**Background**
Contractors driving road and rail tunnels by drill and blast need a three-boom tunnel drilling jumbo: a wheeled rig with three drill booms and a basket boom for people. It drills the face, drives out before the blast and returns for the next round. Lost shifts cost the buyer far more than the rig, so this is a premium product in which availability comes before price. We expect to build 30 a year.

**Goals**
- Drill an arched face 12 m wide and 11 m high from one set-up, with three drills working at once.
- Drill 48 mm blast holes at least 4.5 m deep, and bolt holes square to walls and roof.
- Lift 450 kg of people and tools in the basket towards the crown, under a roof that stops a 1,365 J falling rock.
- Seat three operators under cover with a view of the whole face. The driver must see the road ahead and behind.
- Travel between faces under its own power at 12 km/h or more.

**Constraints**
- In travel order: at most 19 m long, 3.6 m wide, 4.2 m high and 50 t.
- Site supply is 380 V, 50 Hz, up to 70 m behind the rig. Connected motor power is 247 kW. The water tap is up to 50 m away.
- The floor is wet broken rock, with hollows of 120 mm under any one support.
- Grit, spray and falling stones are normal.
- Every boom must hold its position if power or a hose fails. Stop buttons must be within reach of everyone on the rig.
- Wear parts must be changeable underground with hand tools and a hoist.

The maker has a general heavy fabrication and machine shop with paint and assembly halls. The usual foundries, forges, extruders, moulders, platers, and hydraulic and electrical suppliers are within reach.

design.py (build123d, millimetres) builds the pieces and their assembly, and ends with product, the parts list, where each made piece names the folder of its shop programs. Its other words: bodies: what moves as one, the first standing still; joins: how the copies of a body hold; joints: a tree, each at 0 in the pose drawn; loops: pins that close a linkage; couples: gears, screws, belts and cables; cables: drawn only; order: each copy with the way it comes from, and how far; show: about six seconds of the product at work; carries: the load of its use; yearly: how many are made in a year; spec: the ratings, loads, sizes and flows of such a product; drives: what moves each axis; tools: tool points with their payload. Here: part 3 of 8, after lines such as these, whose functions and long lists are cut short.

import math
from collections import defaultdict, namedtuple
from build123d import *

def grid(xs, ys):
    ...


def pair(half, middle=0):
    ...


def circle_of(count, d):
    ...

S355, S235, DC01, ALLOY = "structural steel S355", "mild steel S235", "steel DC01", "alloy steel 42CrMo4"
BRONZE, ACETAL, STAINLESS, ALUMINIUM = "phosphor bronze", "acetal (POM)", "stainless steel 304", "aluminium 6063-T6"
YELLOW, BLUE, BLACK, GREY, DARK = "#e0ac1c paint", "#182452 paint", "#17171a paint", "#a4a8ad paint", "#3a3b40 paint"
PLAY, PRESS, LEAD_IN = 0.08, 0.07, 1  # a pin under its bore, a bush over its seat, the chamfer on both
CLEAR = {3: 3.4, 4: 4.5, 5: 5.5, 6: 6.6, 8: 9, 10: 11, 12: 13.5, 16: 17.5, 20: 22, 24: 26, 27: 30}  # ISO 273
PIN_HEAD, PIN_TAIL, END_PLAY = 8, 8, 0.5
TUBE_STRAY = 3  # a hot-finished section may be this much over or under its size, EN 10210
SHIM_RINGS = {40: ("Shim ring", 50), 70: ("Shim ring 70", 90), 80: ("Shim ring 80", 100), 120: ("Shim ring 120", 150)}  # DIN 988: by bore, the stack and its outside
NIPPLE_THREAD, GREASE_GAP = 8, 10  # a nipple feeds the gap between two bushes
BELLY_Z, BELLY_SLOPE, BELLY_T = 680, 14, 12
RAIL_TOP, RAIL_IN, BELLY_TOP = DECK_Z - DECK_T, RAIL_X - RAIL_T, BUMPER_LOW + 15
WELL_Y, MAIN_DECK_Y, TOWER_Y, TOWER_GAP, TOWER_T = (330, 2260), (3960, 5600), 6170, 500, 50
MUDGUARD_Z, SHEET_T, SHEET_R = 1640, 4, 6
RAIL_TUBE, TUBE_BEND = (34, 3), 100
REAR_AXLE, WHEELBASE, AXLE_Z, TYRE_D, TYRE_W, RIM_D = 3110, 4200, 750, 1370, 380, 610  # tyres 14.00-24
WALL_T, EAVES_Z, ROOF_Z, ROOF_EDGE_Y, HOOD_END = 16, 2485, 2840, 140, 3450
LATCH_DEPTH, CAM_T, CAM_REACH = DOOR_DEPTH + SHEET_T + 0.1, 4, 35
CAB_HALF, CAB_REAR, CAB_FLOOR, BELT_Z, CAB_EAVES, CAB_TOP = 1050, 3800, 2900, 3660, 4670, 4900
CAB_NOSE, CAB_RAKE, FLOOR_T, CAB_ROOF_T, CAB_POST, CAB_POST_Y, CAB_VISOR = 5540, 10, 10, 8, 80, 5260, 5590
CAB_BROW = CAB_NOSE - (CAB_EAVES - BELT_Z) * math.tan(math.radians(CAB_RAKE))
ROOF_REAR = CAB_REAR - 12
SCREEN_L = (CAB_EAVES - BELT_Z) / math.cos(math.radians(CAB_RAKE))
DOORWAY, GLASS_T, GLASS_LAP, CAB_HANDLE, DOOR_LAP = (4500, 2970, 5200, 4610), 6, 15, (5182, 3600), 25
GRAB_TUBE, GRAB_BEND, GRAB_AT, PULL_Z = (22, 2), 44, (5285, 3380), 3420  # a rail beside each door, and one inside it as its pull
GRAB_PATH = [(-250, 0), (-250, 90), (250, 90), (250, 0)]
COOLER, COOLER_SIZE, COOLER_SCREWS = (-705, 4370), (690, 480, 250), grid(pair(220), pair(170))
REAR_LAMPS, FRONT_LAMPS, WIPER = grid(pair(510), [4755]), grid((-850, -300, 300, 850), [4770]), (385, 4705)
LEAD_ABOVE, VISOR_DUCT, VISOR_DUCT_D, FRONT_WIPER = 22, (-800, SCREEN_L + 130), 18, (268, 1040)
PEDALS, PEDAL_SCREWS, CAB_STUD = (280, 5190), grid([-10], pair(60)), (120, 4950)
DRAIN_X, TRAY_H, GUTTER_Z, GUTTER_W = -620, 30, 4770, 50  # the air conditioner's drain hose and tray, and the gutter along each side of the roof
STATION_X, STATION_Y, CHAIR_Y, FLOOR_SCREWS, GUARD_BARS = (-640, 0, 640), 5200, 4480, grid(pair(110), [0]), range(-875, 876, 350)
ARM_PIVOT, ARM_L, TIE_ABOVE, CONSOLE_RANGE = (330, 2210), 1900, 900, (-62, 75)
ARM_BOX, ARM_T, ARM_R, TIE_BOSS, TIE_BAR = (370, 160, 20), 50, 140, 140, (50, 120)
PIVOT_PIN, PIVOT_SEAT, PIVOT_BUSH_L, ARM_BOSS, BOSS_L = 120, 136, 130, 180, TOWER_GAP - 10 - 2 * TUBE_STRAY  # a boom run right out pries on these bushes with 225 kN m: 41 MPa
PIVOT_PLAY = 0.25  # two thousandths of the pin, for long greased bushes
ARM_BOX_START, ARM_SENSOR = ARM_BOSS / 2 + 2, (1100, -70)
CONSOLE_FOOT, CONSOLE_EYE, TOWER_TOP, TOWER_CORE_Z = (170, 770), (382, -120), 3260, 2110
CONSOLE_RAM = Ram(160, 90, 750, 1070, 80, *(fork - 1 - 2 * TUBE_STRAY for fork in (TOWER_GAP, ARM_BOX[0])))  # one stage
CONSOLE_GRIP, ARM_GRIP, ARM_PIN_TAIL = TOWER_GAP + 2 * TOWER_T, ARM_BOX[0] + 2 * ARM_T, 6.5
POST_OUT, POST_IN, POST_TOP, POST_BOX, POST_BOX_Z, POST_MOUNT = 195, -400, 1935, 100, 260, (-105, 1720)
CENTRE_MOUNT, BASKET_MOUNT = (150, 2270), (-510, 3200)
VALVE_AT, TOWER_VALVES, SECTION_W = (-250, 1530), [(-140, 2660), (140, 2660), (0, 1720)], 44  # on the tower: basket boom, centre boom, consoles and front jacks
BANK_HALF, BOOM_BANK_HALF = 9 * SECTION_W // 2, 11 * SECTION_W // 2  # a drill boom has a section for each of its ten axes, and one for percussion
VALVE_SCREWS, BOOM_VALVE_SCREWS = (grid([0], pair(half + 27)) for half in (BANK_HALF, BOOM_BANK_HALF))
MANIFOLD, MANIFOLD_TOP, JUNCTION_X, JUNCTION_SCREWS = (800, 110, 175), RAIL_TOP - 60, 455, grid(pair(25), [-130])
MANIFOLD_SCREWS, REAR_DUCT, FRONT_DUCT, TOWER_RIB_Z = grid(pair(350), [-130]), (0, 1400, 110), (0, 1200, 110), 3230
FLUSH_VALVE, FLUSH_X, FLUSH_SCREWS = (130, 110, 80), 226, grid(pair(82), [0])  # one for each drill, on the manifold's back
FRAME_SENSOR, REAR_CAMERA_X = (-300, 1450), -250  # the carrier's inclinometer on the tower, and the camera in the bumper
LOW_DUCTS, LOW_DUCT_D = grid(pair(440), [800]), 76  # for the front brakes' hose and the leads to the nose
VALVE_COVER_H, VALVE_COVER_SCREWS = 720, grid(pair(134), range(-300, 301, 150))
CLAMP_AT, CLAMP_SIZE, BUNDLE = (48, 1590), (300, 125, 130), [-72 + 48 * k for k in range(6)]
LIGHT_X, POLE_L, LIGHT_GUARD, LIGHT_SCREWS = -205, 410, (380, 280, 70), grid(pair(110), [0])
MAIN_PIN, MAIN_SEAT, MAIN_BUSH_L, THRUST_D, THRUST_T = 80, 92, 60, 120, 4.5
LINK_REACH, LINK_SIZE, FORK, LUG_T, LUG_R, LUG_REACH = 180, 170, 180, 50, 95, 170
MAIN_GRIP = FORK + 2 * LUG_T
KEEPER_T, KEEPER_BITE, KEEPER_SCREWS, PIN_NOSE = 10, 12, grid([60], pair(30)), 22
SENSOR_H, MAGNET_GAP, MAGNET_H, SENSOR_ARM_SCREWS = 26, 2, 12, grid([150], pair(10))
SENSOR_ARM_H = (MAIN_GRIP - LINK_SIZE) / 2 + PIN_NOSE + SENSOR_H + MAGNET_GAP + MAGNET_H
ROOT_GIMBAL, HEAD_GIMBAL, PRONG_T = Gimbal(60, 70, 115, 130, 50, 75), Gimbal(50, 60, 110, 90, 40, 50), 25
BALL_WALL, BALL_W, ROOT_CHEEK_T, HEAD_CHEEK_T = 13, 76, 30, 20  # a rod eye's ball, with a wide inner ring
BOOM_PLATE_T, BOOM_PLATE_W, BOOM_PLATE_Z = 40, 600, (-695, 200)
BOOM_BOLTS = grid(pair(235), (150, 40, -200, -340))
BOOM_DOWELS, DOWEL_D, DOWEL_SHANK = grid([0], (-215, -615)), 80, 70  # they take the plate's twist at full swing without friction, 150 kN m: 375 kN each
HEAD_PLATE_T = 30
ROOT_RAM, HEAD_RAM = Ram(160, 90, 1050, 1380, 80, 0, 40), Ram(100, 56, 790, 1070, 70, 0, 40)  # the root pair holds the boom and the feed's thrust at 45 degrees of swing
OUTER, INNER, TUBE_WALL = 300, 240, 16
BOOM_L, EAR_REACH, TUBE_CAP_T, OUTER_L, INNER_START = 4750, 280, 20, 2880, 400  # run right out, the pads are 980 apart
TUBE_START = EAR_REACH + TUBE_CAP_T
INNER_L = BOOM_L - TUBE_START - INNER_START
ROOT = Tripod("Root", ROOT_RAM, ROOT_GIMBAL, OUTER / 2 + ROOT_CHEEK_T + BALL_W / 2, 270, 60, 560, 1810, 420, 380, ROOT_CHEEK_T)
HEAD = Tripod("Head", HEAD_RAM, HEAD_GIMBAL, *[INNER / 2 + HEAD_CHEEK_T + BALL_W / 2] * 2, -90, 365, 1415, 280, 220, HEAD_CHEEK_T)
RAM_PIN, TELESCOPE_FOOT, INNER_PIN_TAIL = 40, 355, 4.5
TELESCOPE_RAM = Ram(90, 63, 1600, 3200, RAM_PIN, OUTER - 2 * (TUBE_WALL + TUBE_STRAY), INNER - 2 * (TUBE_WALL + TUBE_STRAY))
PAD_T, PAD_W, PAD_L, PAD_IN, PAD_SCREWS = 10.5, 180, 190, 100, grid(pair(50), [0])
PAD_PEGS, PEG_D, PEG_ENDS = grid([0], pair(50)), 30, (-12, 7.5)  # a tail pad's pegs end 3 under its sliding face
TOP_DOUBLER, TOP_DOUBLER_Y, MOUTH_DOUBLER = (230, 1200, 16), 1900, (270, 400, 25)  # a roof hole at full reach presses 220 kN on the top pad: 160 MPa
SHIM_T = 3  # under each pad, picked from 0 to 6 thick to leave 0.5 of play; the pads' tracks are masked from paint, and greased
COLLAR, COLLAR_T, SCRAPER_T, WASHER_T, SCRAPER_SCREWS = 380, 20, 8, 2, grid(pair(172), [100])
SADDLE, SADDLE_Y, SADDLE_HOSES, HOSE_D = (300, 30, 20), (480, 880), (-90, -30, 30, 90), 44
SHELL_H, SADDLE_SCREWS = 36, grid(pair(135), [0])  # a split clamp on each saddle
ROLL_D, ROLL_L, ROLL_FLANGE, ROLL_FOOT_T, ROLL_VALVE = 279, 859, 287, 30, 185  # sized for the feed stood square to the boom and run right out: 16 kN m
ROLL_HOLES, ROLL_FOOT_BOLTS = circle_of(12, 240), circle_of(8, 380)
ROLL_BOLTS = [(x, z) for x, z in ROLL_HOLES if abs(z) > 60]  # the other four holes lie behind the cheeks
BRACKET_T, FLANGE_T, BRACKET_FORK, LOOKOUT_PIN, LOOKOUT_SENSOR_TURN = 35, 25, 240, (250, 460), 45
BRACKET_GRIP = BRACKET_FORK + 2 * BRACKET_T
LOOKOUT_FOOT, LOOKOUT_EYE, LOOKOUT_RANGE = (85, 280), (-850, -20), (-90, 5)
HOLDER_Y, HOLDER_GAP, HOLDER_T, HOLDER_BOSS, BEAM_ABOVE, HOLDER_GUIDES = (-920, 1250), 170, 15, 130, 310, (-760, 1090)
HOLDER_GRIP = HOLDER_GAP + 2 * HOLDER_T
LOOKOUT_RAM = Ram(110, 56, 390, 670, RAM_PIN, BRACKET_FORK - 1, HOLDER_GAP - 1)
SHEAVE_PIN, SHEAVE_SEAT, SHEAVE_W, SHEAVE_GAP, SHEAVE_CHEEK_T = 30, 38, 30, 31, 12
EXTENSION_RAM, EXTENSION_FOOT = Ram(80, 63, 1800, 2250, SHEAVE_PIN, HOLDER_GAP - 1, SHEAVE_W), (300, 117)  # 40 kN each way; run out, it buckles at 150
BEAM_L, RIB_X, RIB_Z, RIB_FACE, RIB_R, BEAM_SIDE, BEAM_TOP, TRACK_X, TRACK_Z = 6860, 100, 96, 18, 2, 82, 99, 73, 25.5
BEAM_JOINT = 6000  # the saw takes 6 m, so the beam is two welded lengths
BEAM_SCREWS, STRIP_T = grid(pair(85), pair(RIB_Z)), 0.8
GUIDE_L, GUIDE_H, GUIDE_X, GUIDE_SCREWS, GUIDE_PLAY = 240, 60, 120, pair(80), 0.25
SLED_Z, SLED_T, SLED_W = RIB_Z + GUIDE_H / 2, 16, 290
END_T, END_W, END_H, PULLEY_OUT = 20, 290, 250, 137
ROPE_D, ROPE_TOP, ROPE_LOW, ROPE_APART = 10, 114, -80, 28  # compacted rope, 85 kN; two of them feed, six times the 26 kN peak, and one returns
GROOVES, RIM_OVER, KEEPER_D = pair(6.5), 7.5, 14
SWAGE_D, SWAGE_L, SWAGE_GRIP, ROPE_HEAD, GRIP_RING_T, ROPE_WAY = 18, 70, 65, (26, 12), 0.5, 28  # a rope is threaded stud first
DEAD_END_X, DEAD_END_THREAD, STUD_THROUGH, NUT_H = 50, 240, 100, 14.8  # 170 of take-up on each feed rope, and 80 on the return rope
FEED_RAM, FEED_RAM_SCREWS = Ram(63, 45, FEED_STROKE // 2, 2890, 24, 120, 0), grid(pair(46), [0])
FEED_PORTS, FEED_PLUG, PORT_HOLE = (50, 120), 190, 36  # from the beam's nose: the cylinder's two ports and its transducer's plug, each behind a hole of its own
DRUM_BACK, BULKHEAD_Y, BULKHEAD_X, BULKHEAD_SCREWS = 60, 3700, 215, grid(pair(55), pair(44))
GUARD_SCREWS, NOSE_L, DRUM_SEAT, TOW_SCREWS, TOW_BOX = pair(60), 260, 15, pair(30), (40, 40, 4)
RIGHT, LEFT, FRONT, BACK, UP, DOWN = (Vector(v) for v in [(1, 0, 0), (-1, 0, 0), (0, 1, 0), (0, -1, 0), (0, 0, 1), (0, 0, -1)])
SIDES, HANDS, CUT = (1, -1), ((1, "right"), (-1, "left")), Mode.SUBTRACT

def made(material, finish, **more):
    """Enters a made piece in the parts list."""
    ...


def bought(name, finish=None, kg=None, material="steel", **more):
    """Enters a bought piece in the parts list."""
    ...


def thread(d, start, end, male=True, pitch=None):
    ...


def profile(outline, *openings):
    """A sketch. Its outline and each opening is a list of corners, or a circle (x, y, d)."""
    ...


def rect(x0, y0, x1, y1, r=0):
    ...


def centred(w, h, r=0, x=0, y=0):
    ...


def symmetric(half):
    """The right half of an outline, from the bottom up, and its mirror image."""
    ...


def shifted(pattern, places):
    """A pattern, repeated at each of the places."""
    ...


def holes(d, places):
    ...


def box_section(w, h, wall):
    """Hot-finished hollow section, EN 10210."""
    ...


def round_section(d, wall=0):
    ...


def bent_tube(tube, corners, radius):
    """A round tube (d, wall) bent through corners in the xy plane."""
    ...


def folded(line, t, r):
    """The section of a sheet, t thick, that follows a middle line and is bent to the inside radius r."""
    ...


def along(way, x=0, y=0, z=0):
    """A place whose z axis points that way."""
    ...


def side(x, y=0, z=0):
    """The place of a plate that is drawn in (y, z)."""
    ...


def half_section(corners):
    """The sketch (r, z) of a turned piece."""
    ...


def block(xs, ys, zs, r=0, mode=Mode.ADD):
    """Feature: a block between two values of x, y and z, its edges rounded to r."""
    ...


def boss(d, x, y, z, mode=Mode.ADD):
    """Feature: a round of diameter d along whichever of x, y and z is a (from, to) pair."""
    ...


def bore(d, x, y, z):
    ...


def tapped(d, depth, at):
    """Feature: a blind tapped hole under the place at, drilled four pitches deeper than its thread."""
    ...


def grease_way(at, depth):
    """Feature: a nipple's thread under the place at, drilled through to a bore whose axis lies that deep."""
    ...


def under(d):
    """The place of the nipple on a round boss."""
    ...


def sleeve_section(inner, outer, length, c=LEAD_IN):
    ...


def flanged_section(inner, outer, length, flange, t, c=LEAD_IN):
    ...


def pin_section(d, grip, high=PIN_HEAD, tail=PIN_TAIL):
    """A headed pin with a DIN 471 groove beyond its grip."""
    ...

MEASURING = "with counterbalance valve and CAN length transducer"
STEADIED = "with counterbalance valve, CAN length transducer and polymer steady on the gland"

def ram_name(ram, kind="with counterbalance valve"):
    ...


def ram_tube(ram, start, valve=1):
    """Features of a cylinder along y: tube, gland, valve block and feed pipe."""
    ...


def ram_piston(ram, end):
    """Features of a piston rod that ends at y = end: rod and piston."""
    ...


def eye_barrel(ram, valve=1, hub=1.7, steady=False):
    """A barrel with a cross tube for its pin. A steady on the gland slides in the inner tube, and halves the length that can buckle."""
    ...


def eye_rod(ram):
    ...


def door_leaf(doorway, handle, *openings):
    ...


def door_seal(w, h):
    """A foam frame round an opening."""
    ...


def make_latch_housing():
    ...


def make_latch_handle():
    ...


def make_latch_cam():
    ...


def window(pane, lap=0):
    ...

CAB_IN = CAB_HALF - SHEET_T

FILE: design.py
@made(S235, BLACK)
def make_cab_front_frame():
    x, high = FRONT_WIPER
    with BuildPart() as p:
        extrude(profile(rect(-CAB_IN, 1, CAB_IN, SCREEN_L + 220), window("Windscreen"), (*VISOR_DUCT, VISOR_DUCT_D), (x, high, CLEAR[10]), (x, high + LEAD_ABOVE, CLEAR[8])), SHEET_T / 2, both=True)
    return p.part


@made(S235, YELLOW)
def make_cab_flank():
    near, sill, far, _ = DOORWAY
    with BuildPart() as p:
        extrude(profile([(CAB_REAR, CAB_FLOOR), (CAB_NOSE, CAB_FLOOR), (CAB_NOSE, BELT_Z), (far, BELT_Z), (far, sill), (near, sill), (near, BELT_Z), (CAB_REAR, BELT_Z)]), SHEET_T / 2, both=True)
    return p.part


@made(S235, BLACK)
def make_cab_side_frame():
    near, _, far, lintel = DOORWAY
    outline = [(CAB_REAR, BELT_Z), (near, BELT_Z), (near, lintel), (far, lintel), (far, BELT_Z), (CAB_NOSE, BELT_Z), (CAB_BROW, CAB_EAVES), (CAB_REAR, CAB_EAVES)]
    with BuildPart() as p:
        extrude(profile(outline, window("Side pane")), SHEET_T / 2, both=True)
    return p.part


@made(S235, YELLOW)
def make_cab_door():
    return door_leaf(DOORWAY, CAB_HANDLE, window("Door pane"))


@made(S235, YELLOW)
def make_grab_rail():
    return bent_tube(GRAB_TUBE, GRAB_PATH, GRAB_BEND)


TWO_SIDED_LATCH = "quarter-turn cab door latch with detents, worked from both sides, M22 housing"


@bought(TWO_SIDED_LATCH, DARK, 0.2, "zinc", threads=[thread(22, (0, 0, 0), (0, 0, -12.5), pitch=1)])
def make_cab_latch_housing():
    return make_latch_housing()


@bought(TWO_SIDED_LATCH, DARK, 0.1, "zinc")
def make_outside_handle():
    return make_latch_handle()


@bought("latch cam 35 long, 8 square, with inside lever 130 long", "#b3201a paint")
def make_inside_handle():
    with BuildPart() as p:
        add(make_latch_cam())
        block((6, 28), pair(8), (-CAM_T, 0))
        block((16, 28), pair(8), (-40, 0))
        block((14, 130), pair(10), (-46, -34), 4)
    return p.part


@made(S355, BLACK)
def make_roof_cheek():
    with BuildPart() as p:
        extrude(profile(rect(CAB_REAR - CAB_ROOF_T, CAB_EAVES - 20, CAB_VISOR + CAB_ROOF_T, CAB_TOP, 24)), CAB_ROOF_T / 2, both=True)
    return p.part


@made(S235, BLACK)
def make_roof_gutter():
    t = 3
    with BuildPart() as p:
        extrude(folded([(t / 2, 70), (t / 2, 0), (GUTTER_W - 12, 0), (GUTTER_W + 8, 35)], t, t), (CAB_VISOR - CAB_REAR) / 2, both=True)
    return p.part


@made(S355, BLACK)
def make_cab_roof():
    t = CAB_ROOF_T
    rear, front, top = ROOF_REAR - t / 2, CAB_VISOR + t / 2, CAB_TOP - t / 2
    with BuildPart() as p:
        extrude(folded([(rear, CAB_EAVES - 15), (rear, top), (front, top), (front, CAB_EAVES)], t, 2 * t), CAB_HALF, both=True)
        for y, places in ((rear, [*REAR_LAMPS, WIPER]), (front, FRONT_LAMPS)):
            for x, z in places:
                bore(CLEAR[10], pair(t, y), z, x)
                bore(CLEAR[8], pair(t, y), z + LEAD_ABOVE, x)
    return p.part


@made(S235, BLACK)
def make_guard_bar():
    with BuildPart() as p:
        extrude(profile(centred(15, CAB_VISOR - CAB_NOSE)), CAB_TOP - BELT_Z + 70)
    return p.part


def pane(name):
    with BuildPart() as p:
        extrude(profile(window(name, GLASS_LAP)), GLASS_T / 2, both=True)
    return p.part


@bought("laminated safety glass 1295 x 855", "clear", material="glass")
def make_rear_pane():
    return pane("Rear pane")


@bought("laminated safety glass 565 x 300", "clear", material="glass")
def make_quarter_pane():
    return pane("Quarter pane")


@bought("laminated safety glass 520 x 810", "clear", material="glass")
def make_side_pane():
    return pane("Side pane")


@bought("laminated safety glass 570 x 820", "clear", material="glass")
def make_door_pane():
    return pane("Door pane")


@bought("laminated safety glass 1950 x 930", "clear", material="glass")
def make_windscreen():
    return pane("Windscreen")


@bought("self-adhesive EPDM foam seal 12 x 7, 4.8 m", "black rubber", 0.07, "foam")
def make_cab_seal():
    near, sill, far, lintel = DOORWAY
    return door_seal(far - near, lintel - sill)


@bought("wall air conditioner 220 V 1.2 kW, on its drip tray", "#55565c paint", 38)
def make_air_conditioner():
    w, h, deep = COOLER_SIZE
    with BuildPart() as p:
        block(pair(w / 2), pair(h / 2), (0, deep), 14)
        block(pair(w / 2 - 10), (-h / 2 - TRAY_H, 20 - h / 2), (0, deep - 20), 4)
        bore(380, -135, 0, (deep - 40, deep))
        boss(100, -135, 0, (deep - 40, deep - 8))
        for y in range(-160, 161, 40):  # fan guard
            block(pair(192, -135), pair(3, y), (deep - 6, deep))
        for x, y in COOLER_SCREWS:
            bore(8, x, y, (0, 18))
    return p.part


@bought("LED work lamp 24 V 40 W", DARK, 0.9, "aluminium")
def make_work_lamp():
    with BuildPart() as p:
        revolve(half_section([(5, 0), (30, 0), (52, 35), (52, 60), (46, 60), (46, 56), (0, 56), (0, 22), (5, 22)]), Axis.Z)
    return p.part


def wiper(glass):
    """A wiper whose blade lies on the glass at that height above its seat."""
    elbow = (268, -400)
    with BuildPart() as p:
        boss(60, 0, 0, (0, 36))
        for x in pair(20):  # two parallel arms keep the blade upright
            extrude(Pos(x, 0, 26) * profile([(0, 0, 8), (*elbow, 6)]), 8)
        block(pair(28, elbow[0]), pair(8, elbow[1]), (24, 35))
        block(pair(7, elbow[0]), (elbow[1] - 300, elbow[1] + 220), (glass + 1, 28))
        bore(10, 0, 0, (0, 25))
    return p.part


@bought("wiper 24 V with motor, arm and blade", "black plastic", 1.6)
def make_wiper():
    return wiper(ROOF_REAR - CAB_ROOF_T - CAB_REAR + GLASS_T)


@bought("windscreen wiper 24 V with motor, arm and blade", "black plastic", 1.6)
def make_front_wiper():
    return wiper(GLASS_T)


@bought("pedal unit: brake pedal on its pilot valve, and throttle pedal 24 V", DARK, 7)
def make_pedals():
    with BuildPart() as p:
        extrude(profile(centred(220, 200, 15)), 40)
        for x in pair(65):
            extrude(Plane.YZ.offset(x) * profile([(-95, 40), (-70, 40), (95, 165), (85, 176)]), 35, both=True)
        for x, y in PEDAL_SCREWS:
            bore(12, x, y, (0, 30))
    return p.part


def grommet(hole, wall):
    """Pushed into a hole in a wall whose face is z = 0; its lip snaps out behind."""
    r, end = hole / 2, -wall - 3
    with BuildPart() as p:
        revolve(half_section([(r - 4, end), (r, end), (r + 1, -wall), (r, -wall), (r, 0), (r + 4, 0), (r + 4, 2), (r - 4, 2)]), Axis.Z)
    return p.part


@bought("cable grommet for an 18 mm hole", "black rubber", material="rubber EPDM")
def make_grommet():
    return grommet(VISOR_DUCT_D, SHEET_T)


@bought("grommet sleeve for a 76 mm hole, 50 long", "black rubber", material="rubber EPDM")
def make_duct_grommet():
    return grommet(LOW_DUCT_D, TOWER_T)


def pedestal(high):
    """Feature: the tapped foot and column of a seat or station."""
    add(Solid.extrude(profile(centred(300, 260, 30), *holes(12, FLOOR_SCREWS)), (0, 0, 25)))
    block(pair(70), pair(70), (20, high), 15)


@bought("operator's suspension seat", "black plastic", 32)
def make_seat():
    with BuildPart() as p:
        pedestal(420)
        block(pair(235), pair(240), (400, 520), 40)
        block(pair(225), (-300, -190), (460, 1080), 40)
        block(pair(120), (-290, -200), (1050, 1270), 35)
    return p.part


def station():
    """Features of an operator's station: desk, two joysticks and a screen."""
    pedestal(720)
    block(pair(280), (-220, 110), (700, 800), 20)
    block(pair(200), (50, 100), (780, 1130), 12)
    for x in pair(220):
        boss(36, x, -130, (790, 930))


@bought("drilling station 24 V: 15 inch computer, two joysticks and stop button", DARK, 34)
def make_drilling_station():
    with BuildPart() as p:
        station()
    return p.part


@bought("drilling and driving station 24 V: computer whose screen shows the camera that faces the way of travel, joysticks, stop button, gear lever, parking brake switch, steering unit and guide's two-way radio handset with hold-to-run key", DARK, 48)
def make_driving_station():
    with BuildPart() as p:
        station()
        boss(40, 0, -150, (790, 900))
        block(pair(155), pair(14, -150), (884, 896))
        with Locations((0, -150, 890)):
            Torus(160, 14)
    return p.part


# ======== Console
TOWER_PINS = [(s * x, z, d) for s in SIDES for x, z, d in ((*CONSOLE_FOOT, MAIN_PIN), (*ARM_PIVOT, PIVOT_PIN), (ARM_PIVOT[0], ARM_PIVOT[1] + TIE_ABOVE, MAIN_PIN))]
POST_PINS = [(0, 0, PIVOT_PIN), (0, TIE_ABOVE, MAIN_PIN)]


def keepers_above(pins):
    return holes(12, shifted([(b, a) for a, b in KEEPER_SCREWS], [(x, z + (d - MAIN_PIN) / 2) for x, z, d in pins]))


def boom_seats(*mounts):
    """The tapped holes and dowel seats for a boom plate at each mount. Seats and plates are reamed in one jig, and their faces are masked from paint."""
    return holes(20, shifted(BOOM_BOLTS, mounts)) + holes(DOWEL_SHANK, shifted(BOOM_DOWELS, mounts))


def tower_foot():
    """The lower edge of a tower plate, with an arch over the drive shaft."""
    return [(-RAIL_IN, BELLY_Z), (-70, BELLY_Z), (0, AXLE_Z, -70), (70, BELLY_Z), (RAIL_IN, BELLY_Z), (RAIL_IN - 120, TOWER_TOP - 120, 120)]


@made(S355, YELLOW)
def make_tower_rear():
    outline = [*tower_foot(), (120 - RAIL_IN, TOWER_TOP - 120, 120)]
    screws = shifted(VALVE_SCREWS, TOWER_VALVES[::2]) + shifted(BOOM_VALVE_SCREWS, TOWER_VALVES[1:2])
    screws += shifted(MANIFOLD_SCREWS, [(0, MANIFOLD_TOP)]) + shifted(JUNCTION_SCREWS, grid(pair(JUNCTION_X), [MANIFOLD_TOP]))
    with BuildPart() as p:
        extrude(profile(outline, *TOWER_PINS, *keepers_above(TOWER_PINS), *holes(10, screws), (*FRAME_SENSOR, 12), REAR_DUCT, *holes(LOW_DUCT_D, LOW_DUCTS)), TOWER_T / 2, both=True)
    return p.part


@made(S355, YELLOW)
def make_tower_front():
    (left, right), (low, high) = pair(BOOM_PLATE_W / 2, BASKET_MOUNT[0]), (BASKET_MOUNT[1] + z for z in BOOM_PLATE_Z)
    outline = [*tower_foot(), (right + 140, TOWER_TOP), (right, high), (left + 40, high - 40, 40), (left, low), (-RAIL_IN, low - 300)]
    with BuildPart() as p:
        extrude(profile(outline, *TOWER_PINS, *boom_seats(CENTRE_MOUNT, BASKET_MOUNT), FRONT_DUCT, *holes(LOW_DUCT_D, LOW_DUCTS)), TOWER_T / 2, both=True)
    return p.part


@made(S355, YELLOW)
def make_tower_core():
    with BuildPart() as p:
        extrude(box_section(OUTER, TOWER_GAP, TUBE_WALL), TOWER_TOP - TOWER_CORE_Z)
    return p.part


@made(S355, YELLOW)
def make_tower_rib():
    with BuildPart() as p:
        extrude(profile([(0, 0), (-290, 0), (-290, -50), (0, -160)]), TOWER_T / 2, both=True)
    return p.part


@made(S355, DARK)
def make_arm_side():
    outline = [(0, 0, ARM_R), (*CONSOLE_EYE, 80), (720, -ARM_R - 200, -200), (ARM_L, 0, ARM_R)]
    with BuildPart() as p:
        extrude(profile(outline, *holes(ARM_BOSS + 0.4, grid((0, ARM_L), [0])), (*CONSOLE_EYE, MAIN_PIN), (*ARM_SENSOR, 12)), ARM_T / 2, both=True)
    return p.part


@made(S355, DARK)
def make_arm_box():
    with BuildPart() as p:
        extrude(box_section(*ARM_BOX), ARM_L - 2 * ARM_BOX_START)
    return p.part


@made(S355, DARK)
def make_tie_bar():
    """Coped to its bosses, and welded all round."""
    t, high = TIE_BAR
    with BuildPart() as p:
        extrude(profile(rect(0, -high / 2, ARM_L, high / 2)), t / 2, both=True)
        for x in (0, ARM_L):
            bore(TIE_BOSS + 0.4, x, 0, pair(t))
    return p.part


def console_boss(d, seat):
    with BuildPart() as p:
        extrude(profile((0, 0, d), (0, 0, seat)), BOSS_L / 2, both=True)
        grease_way(under(d), d / 2)
    return p.part


@made(S355, DARK)
def make_arm_boss():
    return console_boss(ARM_BOSS, PIVOT_SEAT)

@made(S355, DARK)
def make_tie_boss():
    return console_boss(TIE_BOSS, MAIN_SEAT)


@made(BRONZE, "bronze")
def make_pivot_bush():
    with BuildPart() as p:
        revolve(flanged_section(PIVOT_PIN + PRESS, PIVOT_SEAT + PRESS, PIVOT_BUSH_L, ARM_BOSS - 15, THRUST_T), Axis.Z)
    return p.part


@made(ALLOY, "steel")
def make_pivot_pin():
    return kept_pin(CONSOLE_GRIP - TUBE_STRAY - 4, PIVOT_PIN, PIVOT_PLAY)


@made(ALLOY, "steel")
def make_console_pin():
    return kept_pin(CONSOLE_GRIP - TUBE_STRAY - 4)


@made(ALLOY, "steel")
def make_arm_pin():
    with BuildPart() as p:
        revolve(pin_section(MAIN_PIN, ARM_GRIP + TUBE_STRAY, tail=ARM_PIN_TAIL), Axis.Z)
    return p.part


@bought(ram_name(CONSOLE_RAM), BLACK)
def make_console_barrel():
    return eye_barrel(CONSOLE_RAM, valve=0, hub=2)


@bought(ram_name(CONSOLE_RAM), "chrome")
def make_console_rod():
    return eye_rod(CONSOLE_RAM)


def post_outline():
    return [(0, 0, ARM_R), (POST_OUT, 150), (POST_OUT - 30, POST_TOP - 30, 30), (POST_IN + 70, POST_TOP - 70, 70), (POST_IN, 1170), (POST_IN + 70, 1020), (-100, 990), (-100, 150)]


@made(S355, YELLOW)
def make_post_front():
    with BuildPart() as p:
        extrude(profile(post_outline(), *POST_PINS, *boom_seats(POST_MOUNT)), TOWER_T / 2, both=True)
    return p.part


@made(S355, YELLOW)
def make_post_rear():
    valve = [*holes(10, shifted(BOOM_VALVE_SCREWS, [VALVE_AT])), *holes(8, shifted(VALVE_COVER_SCREWS, [VALVE_AT]))]
    with BuildPart() as p:
        extrude(profile(post_outline(), *POST_PINS, *keepers_above(POST_PINS), *valve), TOWER_T / 2, both=True)
    return p.part


@made(S355, YELLOW)
def make_post_box():
    with BuildPart() as p:
        extrude(box_section(POST_BOX, TOWER_GAP, 12), POST_TOP - 20 - WALL_T - POST_BOX_Z)
    return p.part


@made(S355, YELLOW)
def make_post_cap():
    with BuildPart() as p:
        extrude(profile(rect(POST_IN + 60, -TOWER_GAP / 2, POST_OUT - 10, TOWER_GAP / 2), (LIGHT_X, 0, 22)), WALL_T / 2, both=True)
    return p.part


@made(S235, YELLOW)
def make_light_pole():
    with BuildPart() as p:
        extrude(round_section(RAIL_TUBE[0], 5), POLE_L + 20)
    return p.part


@made(S235, YELLOW)
def make_light_base():
    with BuildPart() as p:
        extrude(profile(centred(LIGHT_GUARD[0] + 16, LIGHT_GUARD[2] + 10), *holes(CLEAR[10], LIGHT_SCREWS), (0, 0, 18)), FLOOR_T / 2, both=True)
    return p.part


@made(S235, YELLOW)
def make_light_guard():
    w, h, deep = LIGHT_GUARD
    with BuildPart() as p:
        extrude(folded([(4 - w / 2, 0), (4 - w / 2, h), (w / 2 - 4, h), (w / 2 - 4, 0)], 8, 12), deep / 2, both=True)
    return p.part


@bought("LED floodlight 24 V 150 W", BLACK, 5, "aluminium")
def make_floodlight():
    with BuildPart() as p:
        block(pair(160), pair(30), (0, 215), 8)
        block(pair(95), (-55, 0), (75, 145), 6)  # driver
        block(pair(145), (26, 30), (15, 200), mode=CUT)
        for x in (-140, -120, 120, 140):
            block(pair(3, x), (-48, 0), (20, 195))
        for x, y in LIGHT_SCREWS:
            bore(10, x, y, (0, 20))
    return p.part


@made(S235, YELLOW)
def make_hose_clamp():
    w, deep, high = CLAMP_SIZE
    with BuildPart() as p:
        extrude(folded([(2 - w / 2, 0), (2 - w / 2, -deep), (w / 2 - 6, -deep), (w / 2 - 6, 0)], SHEET_T, SHEET_R), high / 2, both=True)
    return p.part


def valve_sections(half, screws):
    with BuildPart() as p:
        extrude(profile(centred(110, 2 * half + 94, 8), *holes(CLEAR[10], screws)), 10)
        for y in range(SECTION_W // 2 - half, half, SECTION_W):
            block(pair(50), pair(SECTION_W / 2 - 1, y), (0, 85))
            boss(32, pair(78), y, 40)
    return p.part


@bought("proportional valve bank, 9 sections, 24 V, with CAN controller and a pressure sensor on each section", DARK, 26, "cast iron")
def make_valve_bank():
    return valve_sections(BANK_HALF, VALVE_SCREWS)


@bought("proportional valve bank, 11 sections, 24 V, with CAN controller and pressure sensors", DARK, 32, "cast iron")
def make_boom_valve_bank():
    return valve_sections(BOOM_BANK_HALF, BOOM_VALVE_SCREWS)


@bought("two-axis inclinometer, CANopen, 24 V, IP69K", "black plastic", 0.4, "aluminium", threads=[thread(12, (0, 0, 0), (0, 0, -16))])
def make_inclinometer():
    return make_angle_sensor()


@bought("stacked manifold with pressure, return, water, air and shank-air galleries, relief valve, pressure filter and 24 V dump valve", DARK, 95)
def make_manifold():
    w, h, deep = MANIFOLD
    with BuildPart() as p:
        extrude(profile(rect(-w / 2, -h - 40, w / 2, 0, 8), *holes(CLEAR[10], MANIFOLD_SCREWS)), 10)
        block(pair(w / 2), (-h, 0), (0, deep))
        for x, y in shifted(FLUSH_SCREWS, grid((0, *pair(FLUSH_X)), [-h / 2])):
            bore(10, x, y, (deep - 20, deep))
    return p.part


@bought("flushing valve block for one rock drill, flange mounted, 24 V, CAN: water, air and shank-air valves, check valves and flow guard", "brass", 8, "brass")
def make_flushing_valve():
    w, h, deep = FLUSH_VALVE
    with BuildPart() as p:
        extrude(profile(centred(w + 64, h, 8), *holes(CLEAR[10], FLUSH_SCREWS)), 10)
        block(pair(w / 2), pair(h / 2), (0, deep))
        for x in (-42, 0, 42):
            boss(36, x, -25, (deep, deep + 45))  # coils
    return p.part


@bought("CAN junction box 24 V, IP67, with fused outlets", GREY, 1.5, "aluminium")
def make_junction_box():
    _, h, deep = MANIFOLD
    with BuildPart() as p:
        extrude(profile(rect(-45, -h - 40, 45, 0, 8), *holes(CLEAR[10], JUNCTION_SCREWS)), 10)
        block(pair(45), (-h, 0), (0, deep))
    return p.part


@made(S235, YELLOW)
def make_valve_cover():
    t = 3
    with BuildPart() as p:
        extrude(folded([(-146, -t / 2), (-112, -t / 2), (-65, -125), (65, -125), (112, -t / 2), (146, -t / 2)], t, t + 1), VALVE_COVER_H / 2, both=True)
        for x, z in VALVE_COVER_SCREWS:
            bore(CLEAR[8], x, (-t, 0), z)
    return p.part


# ======== Boom joints
@made(S355, YELLOW)
def make_boom_plate():
    half, foot, (low, high) = BOOM_PLATE_W / 2, ROOT.stance + ROOT_GIMBAL.lug_r + 15, BOOM_PLATE_Z
    outline = [(-foot + 20, low + 20, 20), (foot - 20, low + 20, 20), (foot - 20, low + 250, 20), (half, low + 330), *rect(-half, low, half, high, 40)[2:], (-half, low + 330), (20 - foot, low + 250, 20)]
    with BuildPart() as p:
        extrude(profile(outline, *holes(CLEAR[20], BOOM_BOLTS), *holes(DOWEL_D, BOOM_DOWELS)), BOOM_PLATE_T / 2, both=True)
    return p.part


@made(ALLOY, "steel")
def make_boom_dowel():
    """Its shank is pressed into the post or tower up to the shoulder, and the boom plate slides onto its head."""
    shank, head, low, high, c, nose = (DOWEL_SHANK + PRESS) / 2, (DOWEL_D - PLAY) / 2, 2 - TOWER_T, BOOM_PLATE_T - 1, LEAD_IN, 2
    with BuildPart() as p:
        revolve(half_section([(0, low), (shank - c, low), (shank, low + c), (shank, 0), (head, 0), (head, high - nose), (head - nose, high), (0, high)]), Axis.Z)
    return p.part


@made(S355, DARK)
def make_head_plate():
    outline = symmetric([(225, -HEAD.drop - 65, 30), (225, -150, 30), (110, 130, 100)])
    with BuildPart() as p:
        extrude(profile(outline, *holes(20, ROLL_FOOT_BOLTS)), HEAD_PLATE_T / 2, both=True)
    return p.part


@made(S355, YELLOW)
def make_swing_lug():
    with BuildPart() as p:
        extrude(profile([(0, 0, LUG_R + 10), (LUG_REACH, -170), (LUG_REACH, 170)], (0, 0, MAIN_PIN), *holes(12, KEEPER_SCREWS)), LUG_T / 2, both=True)
    return p.part


@made(S355, YELLOW)
def make_boom_ear():
    with BuildPart() as p:
        extrude(profile([(0, 0, LUG_R), (EAR_REACH, -110), (EAR_REACH, 110)], (0, 0, MAIN_PIN), *holes(12, KEEPER_SCREWS)), LUG_T / 2, both=True)
    return p.part


def yaw_grip(gimbal):
    return gimbal.size + 1 + 2 * gimbal.lug_t


def pitch_grip(gimbal):
    return gimbal.size + 1 + 2 * PRONG_T


def block_lug(tripod):
    reach, gimbal = LUG_REACH + tripod.ahead, tripod.gimbal
    with BuildPart() as p:
        extrude(profile([(0, 0, gimbal.lug_r), (reach, -gimbal.lug_r - 5), (reach, gimbal.lug_r + 5)], (0, 0, gimbal.pin)), gimbal.lug_t / 2, both=True)
    return p.part


@made(S355, YELLOW)
def make_root_lug():
    return block_lug(ROOT)


@made(S355, DARK)
def make_head_lug():
    return block_lug(HEAD)


@made(S355, YELLOW)
def make_swing_web():
    with BuildPart() as p:
        extrude(profile(rect(-LUG_REACH, -FORK / 2, -LINK_SIZE / 2 - 4, FORK / 2)), LUG_T / 2, both=True)
    return p.part


@made(S355, YELLOW)
def make_root_web():
    half = (ROOT_GIMBAL.size + 1) / 2
    with BuildPart() as p:
        extrude(profile(rect(-LUG_REACH, -half, ROOT.ahead - half - 4, half)), LUG_T / 2, both=True)
    return p.part


def block_nipples(size, reach):
    return side(size / 2), along(DOWN, 0, reach, -size / 2)


def cross_block(size, reach, seat):
    """Features of a block with two bores at right angles, reach apart."""
    r = size / 2
    add(Solid.extrude(Pos(0, 0, -r) * profile([(0, 0, r), (r - 10, reach + r - 10, 10), (10 - r, reach + r - 10, 10)], (0, 0, seat)), (0, 0, size)))
    bore(seat, pair(r), reach, 0)
    for at in block_nipples(size, reach):
        grease_way(at, r)


@made(ALLOY, YELLOW)
def make_cross_link():
    with BuildPart() as p:
        cross_block(LINK_SIZE, LINK_REACH, MAIN_SEAT)
        for out, across in SENSOR_ARM_SCREWS:
            tapped(8, 15, Pos(across, out, LINK_SIZE / 2))
            for s in SIDES:
                tapped(8, 15, along(RIGHT * s, s * LINK_SIZE / 2, LINK_REACH - out, across))
    return p.part


@made(ALLOY, YELLOW)
def make_root_block():
    with BuildPart() as p:
        cross_block(ROOT_GIMBAL.size, ROOT_GIMBAL.reach, ROOT_GIMBAL.seat)
    return p.part


@made(ALLOY, YELLOW)
def make_head_block():
    with BuildPart() as p:
        cross_block(HEAD_GIMBAL.size, HEAD_GIMBAL.reach, HEAD_GIMBAL.seat)
    return p.part


@bought("grease nipple DIN 71412 A, M8", "zinc steel", threads=[thread(NIPPLE_THREAD, (0, 0, 0), (0, 0, -5.5))])
def make_grease_nipple():
    with BuildPart() as p:
        extrude(profile(circle_of(6, 10.4)), 3)
        boss(6.5, 0, 0, (3, 9.5))
        boss(NIPPLE_THREAD, 0, 0, (-5.5, 0))
    return p.part


# A bush is bored over by as much as pressing closes it, so that the pin keeps its play.
@made(BRONZE, "bronze")
def make_main_bush():
    with BuildPart() as p:
        revolve(flanged_section(MAIN_PIN + PRESS, MAIN_SEAT + PRESS, MAIN_BUSH_L, THRUST_D, THRUST_T), Axis.Z)
    return p.part


def block_bush(gimbal):
    with BuildPart() as p:
        revolve(sleeve_section(gimbal.pin + PRESS, gimbal.seat + PRESS, (gimbal.size - GREASE_GAP) / 2), Axis.Z)
    return p.part


@made(BRONZE, "bronze")
def make_root_bush():
    return block_bush(ROOT_GIMBAL)


@made(BRONZE, "bronze")
def make_head_bush():
    return block_bush(HEAD_GIMBAL)


def kept_pin(grip, d=MAIN_PIN, play=PLAY):
    """A pin with a milled slot whose flat lies on the keeper plate, so that it can't turn, and a thread in its nose for the angle sensor or a puller."""
    r, c, end = (d - play) / 2, LEAD_IN, -grip - 3
    with BuildPart() as p:
        revolve(half_section([(0, end), (r - c, end), (r, end + c), (r, PIN_NOSE - c), (r - c, PIN_NOSE), (0, PIN_NOSE)]), Axis.Z)
        block((d / 2 - KEEPER_BITE, d), pair(d), (0, KEEPER_T + END_PLAY), mode=CUT)
        tapped(12, 20, Pos(0, 0, PIN_NOSE))
    return p.part


@made(ALLOY, "steel")
def make_main_pin():
    return kept_pin(MAIN_GRIP)


@made(S355, "zinc steel")
def make_keeper_plate():
    """Pushed home on the pin's flat before its screws are tightened."""
    with BuildPart() as p:
        extrude(profile(rect(MAIN_PIN / 2 - KEEPER_BITE, -52, 82, 52, 5), *holes(CLEAR[12], KEEPER_SCREWS)), KEEPER_T / 2, both=True)
    return p.part


@made(ALLOY, "steel")
def make_root_yaw_pin():
    with BuildPart() as p:
        revolve(pin_section(ROOT_GIMBAL.pin, yaw_grip(ROOT_GIMBAL)), Axis.Z)
    return p.part


@made(ALLOY, "steel")
def make_root_pitch_pin():
    with BuildPart() as p:
        revolve(pin_section(ROOT_GIMBAL.pin, pitch_grip(ROOT_GIMBAL)), Axis.Z)
    return p.part


@made(ALLOY, "steel")
def make_head_yaw_pin():
    with BuildPart() as p:
        revolve(pin_section(HEAD_GIMBAL.pin, yaw_grip(HEAD_GIMBAL)), Axis.Z)
    return p.part


@made(ALLOY, "steel")
def make_head_pitch_pin():
    with BuildPart() as p:
        revolve(pin_section(HEAD_GIMBAL.pin, pitch_grip(HEAD_GIMBAL)), Axis.Z)
    return p.part


@made(ALLOY, "steel")
def make_root_shaft():
    with BuildPart() as p:
        revolve(pin_section(ROOT_RAM.pin, 2 * ROOT.half + BALL_W + TUBE_STRAY), Axis.Z)
    return p.part


@made(ALLOY, "steel")
def make_head_shaft():
    with BuildPart() as p:
        revolve(pin_section(HEAD_RAM.pin, 2 * HEAD.half + BALL_W + TUBE_STRAY), Axis.Z)
    return p.part


@bought("contactless angle sensor, CANopen, 24 V, IP69K", "black plastic", 0.4, "aluminium", threads=[thread(12, (0, 0, 0), (0, 0, -16))])
def make_angle_sensor():
    with BuildPart() as p:
        boss(58, 0, 0, (0, SENSOR_H))
        boss(12, 0, 0, (-16, 0))
        boss(14, (0, 45), 0, 14)  # M12 socket
    return p.part


@bought("position magnet for the angle sensor, tapped M8", "black plastic", 0.04, "aluminium")
def make_sensor_magnet():
    with BuildPart() as p:
        boss(28, 0, 0, (-MAGNET_H, 0))
        bore(8, 0, 0, (-10, 0))
    return p.part


@made(STAINLESS, "stainless steel")
def make_sensor_arm():
    """Stands on the moving link, and holds the magnet over the sensor on the fixed pin."""
    t, riser = SHEET_T, LUG_R + 30
    with BuildPart() as p:
        extrude(folded([(riser + 40, t / 2), (riser, t / 2), (riser, SENSOR_ARM_H + t / 2), (-20, SENSOR_ARM_H + t / 2)], t, SHEET_R), 20, both=True)
        for x, z in [(0, 0), *SENSOR_ARM_SCREWS]:
            bore(CLEAR[8], x, (0, SENSOR_ARM_H + t), z)
    return p.part


def fork_barrel(ram, gimbal):
    """A tripod cylinder's barrel, with a fork for the universal block."""
    r, throat = gimbal.pin - 2, round(gimbal.size * 0.73)
    with BuildPart() as p:
        extrude(Plane.YZ * profile([(0, 0, r), (throat + 34, -r), (throat + 34, r)], (0, 0, gimbal.pin)), pitch_grip(gimbal) / 2, both=True)
        block(pair((gimbal.size + 1) / 2), (-gimbal.pin, throat), pair(gimbal.pin), mode=CUT)
        ram_tube(ram, throat + 2, valve=-1)
    return p.part


def ball_rod(ram):
    with BuildPart() as p:
        boss(ram.pin * 2.2, pair(ram.eye / 2), 0, 0)
        ram_piston(ram, -200)
        boss(ram.pin - 16, 0, (-200, 4 - ram.pin), 0)
        Sphere(ram.pin / 2 + BALL_WALL + 0.1, rotation=(0, 90, 0), mode=CUT)
    return p.part


def eye_ball(ram):
    with BuildPart() as p:
        Sphere(ram.pin / 2 + BALL_WALL, rotation=(0, 90, 0))
        block(pair(BALL_W / 2 - 4), pair(ram.pin), pair(ram.pin), mode=Mode.INTERSECT)
        boss(ram.pin + 8, pair(BALL_W / 2), 0, 0)
        bore(ram.pin, pair(BALL_W), 0, 0)
    return p.part


@bought(ram_name(ROOT_RAM), BLACK)
def make_root_barrel():
    return fork_barrel(ROOT_RAM, ROOT_GIMBAL)


@bought(ram_name(ROOT_RAM), "chrome")
def make_root_rod():
    return ball_rod(ROOT_RAM)


@bought(ram_name(ROOT_RAM), "steel")
def make_root_ball():
    return eye_ball(ROOT_RAM)


@bought(ram_name(HEAD_RAM), BLACK)
def make_head_barrel():
    return fork_barrel(HEAD_RAM, HEAD_GIMBAL)


@bought(ram_name(HEAD_RAM), "chrome")
def make_head_rod():
    return ball_rod(HEAD_RAM)


@bought(ram_name(HEAD_RAM), "steel")
def make_head_ball():
    return eye_ball(HEAD_RAM)


# ======== Telescope
def outer_tube(length, pins, mouths):
    """A 300 square tube with cross holes for cylinder pins, and screw holes for the pads at each mouth."""
    with BuildPart() as p:
        extrude(box_section(OUTER, OUTER, TUBE_WALL), length)
        for z in pins:
            bore(RAM_PIN, pair(OUTER), 0, z)
        for (offset, _), z in grid(PAD_SCREWS, mouths):
            bore(CLEAR[8], pair(OUTER), offset, z)
            bore(CLEAR[8], offset, pair(OUTER), z)
    return p.part


def inner_tube(length, pin, wall=TUBE_WALL):
    """The sliding tube with seats for the tail pads and a cross hole for the cylinder's eye."""
    with BuildPart() as p:
        extrude(profile(centred(INNER, INNER, 2 * TUBE_WALL), centred(INNER - 2 * wall, INNER - 2 * wall, 2 * TUBE_WALL - wall)), length)
        for _, z in PAD_PEGS:
            bore(PEG_D, pair(INNER), 0, PAD_IN + z)
            bore(PEG_D, 0, pair(INNER), PAD_IN + z)
        bore(RAM_PIN, pair(INNER), 0, pin)
    return p.part


@made(S355, YELLOW)
def make_outer_tube():
    return outer_tube(OUTER_L, [TELESCOPE_FOOT - TUBE_START], [OUTER_L - PAD_IN])


@made(S355, DARK)
def make_inner_tube():
    return inner_tube(INNER_L, TELESCOPE_FOOT + TELESCOPE_RAM.closed - INNER_START)


@made(S355, YELLOW)
def make_outer_cap():
    with BuildPart() as p:
        extrude(profile(centred(OUTER - 8, OUTER - 8, 25), (0, 0, 70)), TUBE_CAP_T / 2, both=True)
    return p.part


@made(S355, DARK)
def make_inner_cap():
    with BuildPart() as p:
        extrude(profile(centred(MAIN_GRIP + 12, INNER - 6, 12), (0, 0, 70)), TUBE_CAP_T / 2, both=True)
    return p.part


def cheek(tripod):
    x, eye = tripod.cheek / 2 - 30, (0, -tripod.below, tripod.ram.pin)
    with BuildPart() as p:
        extrude(profile(symmetric([eye, (x, -90, 30), (x, 50, 30)]), eye), tripod.cheek_t / 2, both=True)
    return p.part


@made(S355, YELLOW)
def make_root_cheek():
    return cheek(ROOT)


@made(S355, DARK)
def make_head_cheek():
    return cheek(HEAD)


@made(S355, YELLOW)
def make_mouth_collar():
    """Butts on the tube's sawn end."""
    opening = OUTER - 2 * (TUBE_WALL - TUBE_STRAY)
    screws = [(x, s * y) for x, y in SCRAPER_SCREWS for s in SIDES]
    with BuildPart() as p:
        extrude(profile(centred(COLLAR, COLLAR - 30, 40), centred(opening, opening, TUBE_WALL), *holes(8, screws)), COLLAR_T / 2, both=True)
    return p.part


@made(ACETAL, "black plastic")
def make_scraper():
    x, y, lip, r = COLLAR / 2, COLLAR / 2 - 15, INNER / 2 + 0.6, 2 * TUBE_WALL
    outline = [(lip, 0.5), (x, 0.5), (x - 40, y - 40, 40), (40 - x, y - 40, 40), (-x, 0.5), (-lip, 0.5), (r - lip, lip - r, -r), (lip - r, lip - r, -r)]
    with BuildPart() as p:
        extrude(profile(outline, *holes(CLEAR[8], SCRAPER_SCREWS)), SCRAPER_T / 2, both=True)
    return p.part


@bought("large washer ISO 7093, 8", "zinc steel")
def make_scraper_washer():
    with BuildPart() as p:
        extrude(profile((0, 0, 24), (0, 0, 8.4)), WASHER_T)
    return p.part


@made(BRONZE, "bronze")
def make_mouth_pad():
    with BuildPart() as p:
        block(pair(PAD_W / 2), pair(PAD_T / 2), pair(PAD_L / 2))
        for x, z in PAD_SCREWS:
            bore(8, x, pair(PAD_T), z)
    return p.part


@made(BRONZE, "bronze")
def make_tail_pad():
    with BuildPart() as p:
        block(pair(PAD_W / 2), pair(PAD_T / 2), pair(PAD_L / 2))
        for x, z in PAD_PEGS:
            bore(PEG_D, x, pair(PAD_T), z)
    return p.part


@made("steel C45", "steel")
def make_pad_peg():
    with BuildPart() as p:
        boss(PEG_D + PRESS, 0, 0, PEG_ENDS)
        chamfer(p.edges().filter_by(GeomType.CIRCLE), LEAD_IN)
    return p.part


@made(STAINLESS, "stainless steel")
def make_pad_shim():
    with BuildPart() as p:
        extrude(profile(centred(PAD_W, PAD_L, 3), *holes(PEG_D + 1, PAD_PEGS), *holes(CLEAR[8], PAD_SCREWS)), SHIM_T)
    return p.part


@made(S355, YELLOW)
def make_top_doubler():
    """Its ends taper, so that no weld runs square across the tube's tension flange."""
    w, length, t = TOP_DOUBLER
    with BuildPart() as p:
        extrude(profile(symmetric([(0, -length / 2, 50), (w / 2, 50 - length / 2), (w / 2, length / 2 - 50), (0, length / 2, 50)])), t / 2, both=True)
    return p.part


@made(S355, YELLOW)
def make_mouth_doubler():
    """Butts on the collar, under the lower mouth pad."""
    w, length, t = MOUTH_DOUBLER
    with BuildPart() as p:
        extrude(profile(symmetric([(0, PAD_IN - length, 50), (w / 2, PAD_IN - length + 50), (w / 2, PAD_IN)]), *holes(24, PAD_SCREWS)), t / 2, both=True)
    return p.part


@made(S355, YELLOW)
def make_hose_saddle():
    w, deep, high = SADDLE
    with BuildPart() as p:
        block(pair(deep / 2), (0, high), pair(w / 2))
        for z, x in SADDLE_SCREWS:
            bore(10, x, (0, high), z)
    return p.part


@bought("half shell of a four-line hose clamp, 44, aluminium with rubber lining and flared mouths", BLACK, material="aluminium")
def make_clamp_shell():
    """Its parting face is z = 0."""
    (w, deep, _), r, flare = SADDLE, HOSE_D / 2, 5
    with BuildPart() as p:
        extrude(profile(centred(w, deep), *holes(CLEAR[10], SADDLE_SCREWS)), SHELL_H)
        for x in SADDLE_HOSES:
            seat = [(0, -deep / 2), (r + flare, -deep / 2), (r, flare - deep / 2), (r, deep / 2 - flare), (r + flare, deep / 2), (0, deep / 2)]
            revolve(Pos(x, 0) * profile(seat), Axis((x, 0, 0), FRONT), mode=CUT)
    return p.part


@made(ALLOY, "steel")
def make_outer_pin():
    with BuildPart() as p:
        revolve(pin_section(RAM_PIN, OUTER + TUBE_STRAY), Axis.Z)
    return p.part


@made(ALLOY, "steel")
def make_inner_pin():
    with BuildPart() as p:
        revolve(pin_section(RAM_PIN, INNER + TUBE_STRAY, tail=INNER_PIN_TAIL), Axis.Z)
    return p.part


def shim_stack(d):
    """Rings that take up a tube's stray, stacked to suit at assembly."""
    with BuildPart() as p:
        extrude(profile((0, 0, SHIM_RINGS[d][1]), (0, 0, d)), TUBE_STRAY)
    return p.part


@bought("shim rings DIN 988, 40 x 50, stacked to suit the tube", "steel")
def make_shim_ring():
    return shim_stack(RAM_PIN)


@bought("shim rings DIN 988, 70 x 90, stacked to suit the tube", "steel")
def make_shim_ring_70():
    return shim_stack(HEAD_RAM.pin)


@bought("shim rings DIN 988, 80 x 100, stacked to suit the tube", "steel")
def make_shim_ring_80():
    return shim_stack(MAIN_PIN)


@bought("shim rings DIN 988, 120 x 150, stacked to suit the tube", "steel")
def make_shim_ring_120():
    return shim_stack(PIVOT_PIN)


@bought(ram_name(TELESCOPE_RAM, STEADIED), BLACK)
def make_telescope_barrel():
    return eye_barrel(TELESCOPE_RAM, steady=True)


@bought(ram_name(TELESCOPE_RAM, STEADIED), "chrome")
def make_telescope_rod():
    return eye_rod(TELESCOPE_RAM)


# ======== Roll-over and feed holder
ROLL_UNIT = "helical rotary actuator 18.6 kN m at 210 bar, 360 degrees, with bearings, counterbalance valve and angle sensor"


@bought(ROLL_UNIT, YELLOW, 257)
def make_roll_housing():
    with BuildPart() as p:
        extrude(profile((0, 0, 430), *holes(CLEAR[20], ROLL_FOOT_BOLTS)), ROLL_FOOT_T)
        boss(ROLL_D, 0, 0, (0, ROLL_L - 51))
        for z in (ROLL_FOOT_T, ROLL_L - 130):
            boss(ROLL_D + 20, 0, 0, (z, z + 70))
        block(pair(45), (0, ROLL_VALVE), (260, 420), 6)
        bore(150.2, 0, 0, (60, ROLL_L))
        bore(190.2, 0, 0, (60, 120.4))
    return p.part


@bought(ROLL_UNIT, DARK, 110)
def make_roll_shaft():
    with BuildPart() as p:
        extrude(Pos(0, 0, ROLL_L) * profile((0, 0, ROLL_FLANGE), *holes(27, ROLL_HOLES)), -50)
        boss(150, 0, 0, (60.2, ROLL_L - 50))
        boss(190, 0, 0, (60.2, 120.2))  # thrust collar
    return p.part


@made(S355, YELLOW)
def make_bracket_flange():
    with BuildPart() as p:
        extrude(profile(rect(-170, -165, 170, 190, 15), *holes(CLEAR[27], ROLL_BOLTS)), FLANGE_T / 2, both=True)
    return p.part


@made(S355, YELLOW)
def make_bracket_cheek():
    y, z = LOOKOUT_PIN
    keeper = [(y + b, z - a) for a, b in KEEPER_SCREWS]
    outline = [(FLANGE_T, -135), (90, -105, 30), (y, z, 85), (*LOOKOUT_FOOT, LOOKOUT_FOOT[0] - FLANGE_T)]
    with BuildPart() as p:
        extrude(profile(outline, (y, z, MAIN_PIN), (*LOOKOUT_FOOT, RAM_PIN), *holes(12, keeper)), BRACKET_T / 2, both=True)
    return p.part


@made(S355, YELLOW)
def make_holder_side():
    (rear, front), top = HOLDER_Y, BEAM_ABOVE - SLED_Z - SLED_T
    outline = [(rear, top), (*LOOKOUT_EYE, LOOKOUT_EYE[0] - rear), (0, 0, 110), (750, 0, 80), (front - 30, 80, 30), (front, top)]
    windows = [[(a, 30, 50), (b, 30, 50)] for a, b in ((-620, -260), (440, 680))]
    arm = holes(8, [tuple(Vector(at).rotate(Axis.Z, LOOKOUT_SENSOR_TURN))[:2] for at in SENSOR_ARM_SCREWS])
    with BuildPart() as p:
        extrude(profile(outline, (0, 0, HOLDER_BOSS + 0.4), (*LOOKOUT_EYE, RAM_PIN), (*EXTENSION_FOOT, SHEAVE_PIN), *windows, *arm), HOLDER_T / 2, both=True)
    return p.part


def guide_screws(middles):
    return grid(pair(GUIDE_X), [y + step for y in middles for step in GUIDE_SCREWS])


@made(S355, YELLOW)
def make_holder_deck():
    with BuildPart() as p:
        extrude(profile(rect(-SLED_W / 2, HOLDER_Y[0], SLED_W / 2, HOLDER_Y[1], 15), *holes(CLEAR[12], guide_screws(HOLDER_GUIDES))), SLED_T / 2, both=True)
    return p.part


@made(S355, YELLOW)
def make_holder_boss():
    with BuildPart() as p:
        revolve(sleeve_section(MAIN_SEAT, HOLDER_BOSS, BRACKET_FORK - 10), Axis.Z)
        grease_way(Pos(0, 0, 5 - BRACKET_FORK / 2) * under(HOLDER_BOSS), HOLDER_BOSS / 2)
    return p.part


@made(ALLOY, "steel")
def make_lookout_pin():
    return kept_pin(BRACKET_GRIP)


@made(ALLOY, "steel")
def make_bracket_pin():
    with BuildPart() as p:
        revolve(pin_section(RAM_PIN, BRACKET_GRIP), Axis.Z)
    return p.part


@made(ALLOY, "steel")
def make_holder_pin():
    with BuildPart() as p:
        revolve(pin_section(RAM_PIN, HOLDER_GRIP), Axis.Z)
    return p.part


@made(ALLOY, "steel")
def make_extension_pin():
    with BuildPart() as p:
        revolve(pin_section(SHEAVE_PIN, HOLDER_GRIP), Axis.Z)
    return p.part


@bought(ram_name(LOOKOUT_RAM), BLACK)
def make_lookout_barrel():
    return eye_barrel(LOOKOUT_RAM, valve=-1)


@bought(ram_name(LOOKOUT_RAM), "chrome")
def make_lookout_rod():
    return eye_rod(LOOKOUT_RAM)


@bought(ram_name(EXTENSION_RAM, MEASURING + ", bore side relieved at 80 bar"), BLACK)
def make_extension_barrel():
    return eye_barrel(EXTENSION_RAM, valve=0)


@bought(ram_name(EXTENSION_RAM, MEASURING + ", bore side relieved at 80 bar"), "chrome")
def make_extension_rod():
    return eye_rod(EXTENSION_RAM)


@made(BRONZE, "bronze")
def make_guide_block():
    apex = RIB_X + (STRIP_T + GUIDE_PLAY) * math.sqrt(2) - GUIDE_X
    face, back, half = -32, 20, GUIDE_H / 2
    with BuildPart() as p:
        extrude(profile([(face, -half), (back, -half), (back, half), (face, half), (face, apex - face), (apex, 0), (face, face - apex)]), GUIDE_L / 2, both=True)
        for z in GUIDE_SCREWS:
            tapped(12, 26, along(BACK, 0, -half, z))
    return p.part


# ======== Feed
def beam_section():
    """A box with four guide ribs, and two tracks inside for the sheave carrier."""
    r, root2, heel = RIB_R, math.sqrt(2), RIB_X - RIB_FACE
    rib = [(BEAM_SIDE - 4, 58, 4), (75, RIB_Z - RIB_FACE - 4, -4), (heel - r * (root2 - 1), RIB_Z - RIB_FACE + r, r), (RIB_X - r * root2, RIB_Z, r),
           (heel, RIB_Z + RIB_FACE - r * root2, r), (heel - 7, RIB_Z + RIB_FACE - 7 - r * root2, r), (71, BEAM_TOP + 2, -2)]
    room = [(TRACK_X - 1, TRACK_Z - 1, 1), (65, TRACK_Z + 3, -3), (56, 85, 6)]
    whole = lambda quarter: symmetric([(x, -z, r) for x, z, r in reversed(quarter)] + quarter)
    return profile(whole(rib), whole(room))


@made(ALUMINIUM, "aluminium")
def make_beam_nose():
    with BuildPart() as p:
        extrude(beam_section(), BEAM_L - BEAM_JOINT)
        for x, y in BEAM_SCREWS:
            tapped(10, 30, along(UP, x, y, BEAM_L - BEAM_JOINT))
        for back in (*FEED_PORTS, FEED_PLUG):
            bore(PORT_HOLE, (50, RIB_X), 0, BEAM_L - BEAM_JOINT - back)
    return p.part


@made(ALUMINIUM, "aluminium")
def make_feed_beam():
    with BuildPart() as p:
        extrude(beam_section(), BEAM_JOINT)
        for x, y in BEAM_SCREWS:
            tapped(10, 30, along(DOWN, x, y, 0))
        for y, z in BULKHEAD_SCREWS:
            bore(10, (50, RIB_X), -z, BULKHEAD_Y + y)
    return p.part


@bought(f"snap-on slide strip for feed beams, roll-formed, {STRIP_T} x {BEAM_L}", "stainless steel", material="stainless spring steel 301", flexible=True)  # longer than the brake takes
def make_wear_strip():
    grow = STRIP_T / 2
    tip, top, low = grow * math.sqrt(2), RIB_FACE + grow * math.sqrt(2), RIB_FACE + grow
    with BuildPart() as p:
        extrude(folded([(tip - low - 7, -low), (tip - low, -low), (tip, 0), (-RIB_FACE, top), (-RIB_FACE - 7, top - 7)], STRIP_T, RIB_R), BEAM_L / 2, both=True)
    return p.part


def end_openings(*dead_ends):
    return [*holes(CLEAR[10], BEAM_SCREWS), (0, ROPE_LOW, ROPE_WAY), *holes(CLEAR[16], grid(dead_ends, [-ROPE_LOW]))]


@made(S355, YELLOW)
def make_rear_end_plate():
    with BuildPart() as p:
        extrude(profile(centred(END_W, END_H + 30, 15), *end_openings(DEAD_END_X), (GROOVES[1], ROPE_TOP, SWAGE_D + 4)), END_T / 2, both=True)
        for s, z in grid(SIDES, GUARD_SCREWS):
            tapped(8, 16, along(RIGHT * s, s * END_W / 2, z))
    return p.part

@made(S355, YELLOW)
def make_front_end_plate():
    x, top = END_W / 2 - 15, SLED_Z - 3
    with BuildPart() as p:
        extrude(profile(symmetric([(x, -120, 15), (x, top - 15, 15), (ROPE_WAY / 2, top), (0, ROPE_TOP, -ROPE_WAY / 2)]), *end_openings(*pair(DEAD_END_X)), *holes(CLEAR[16], FEED_RAM_SCREWS)), END_T / 2, both=True)
    return p.part
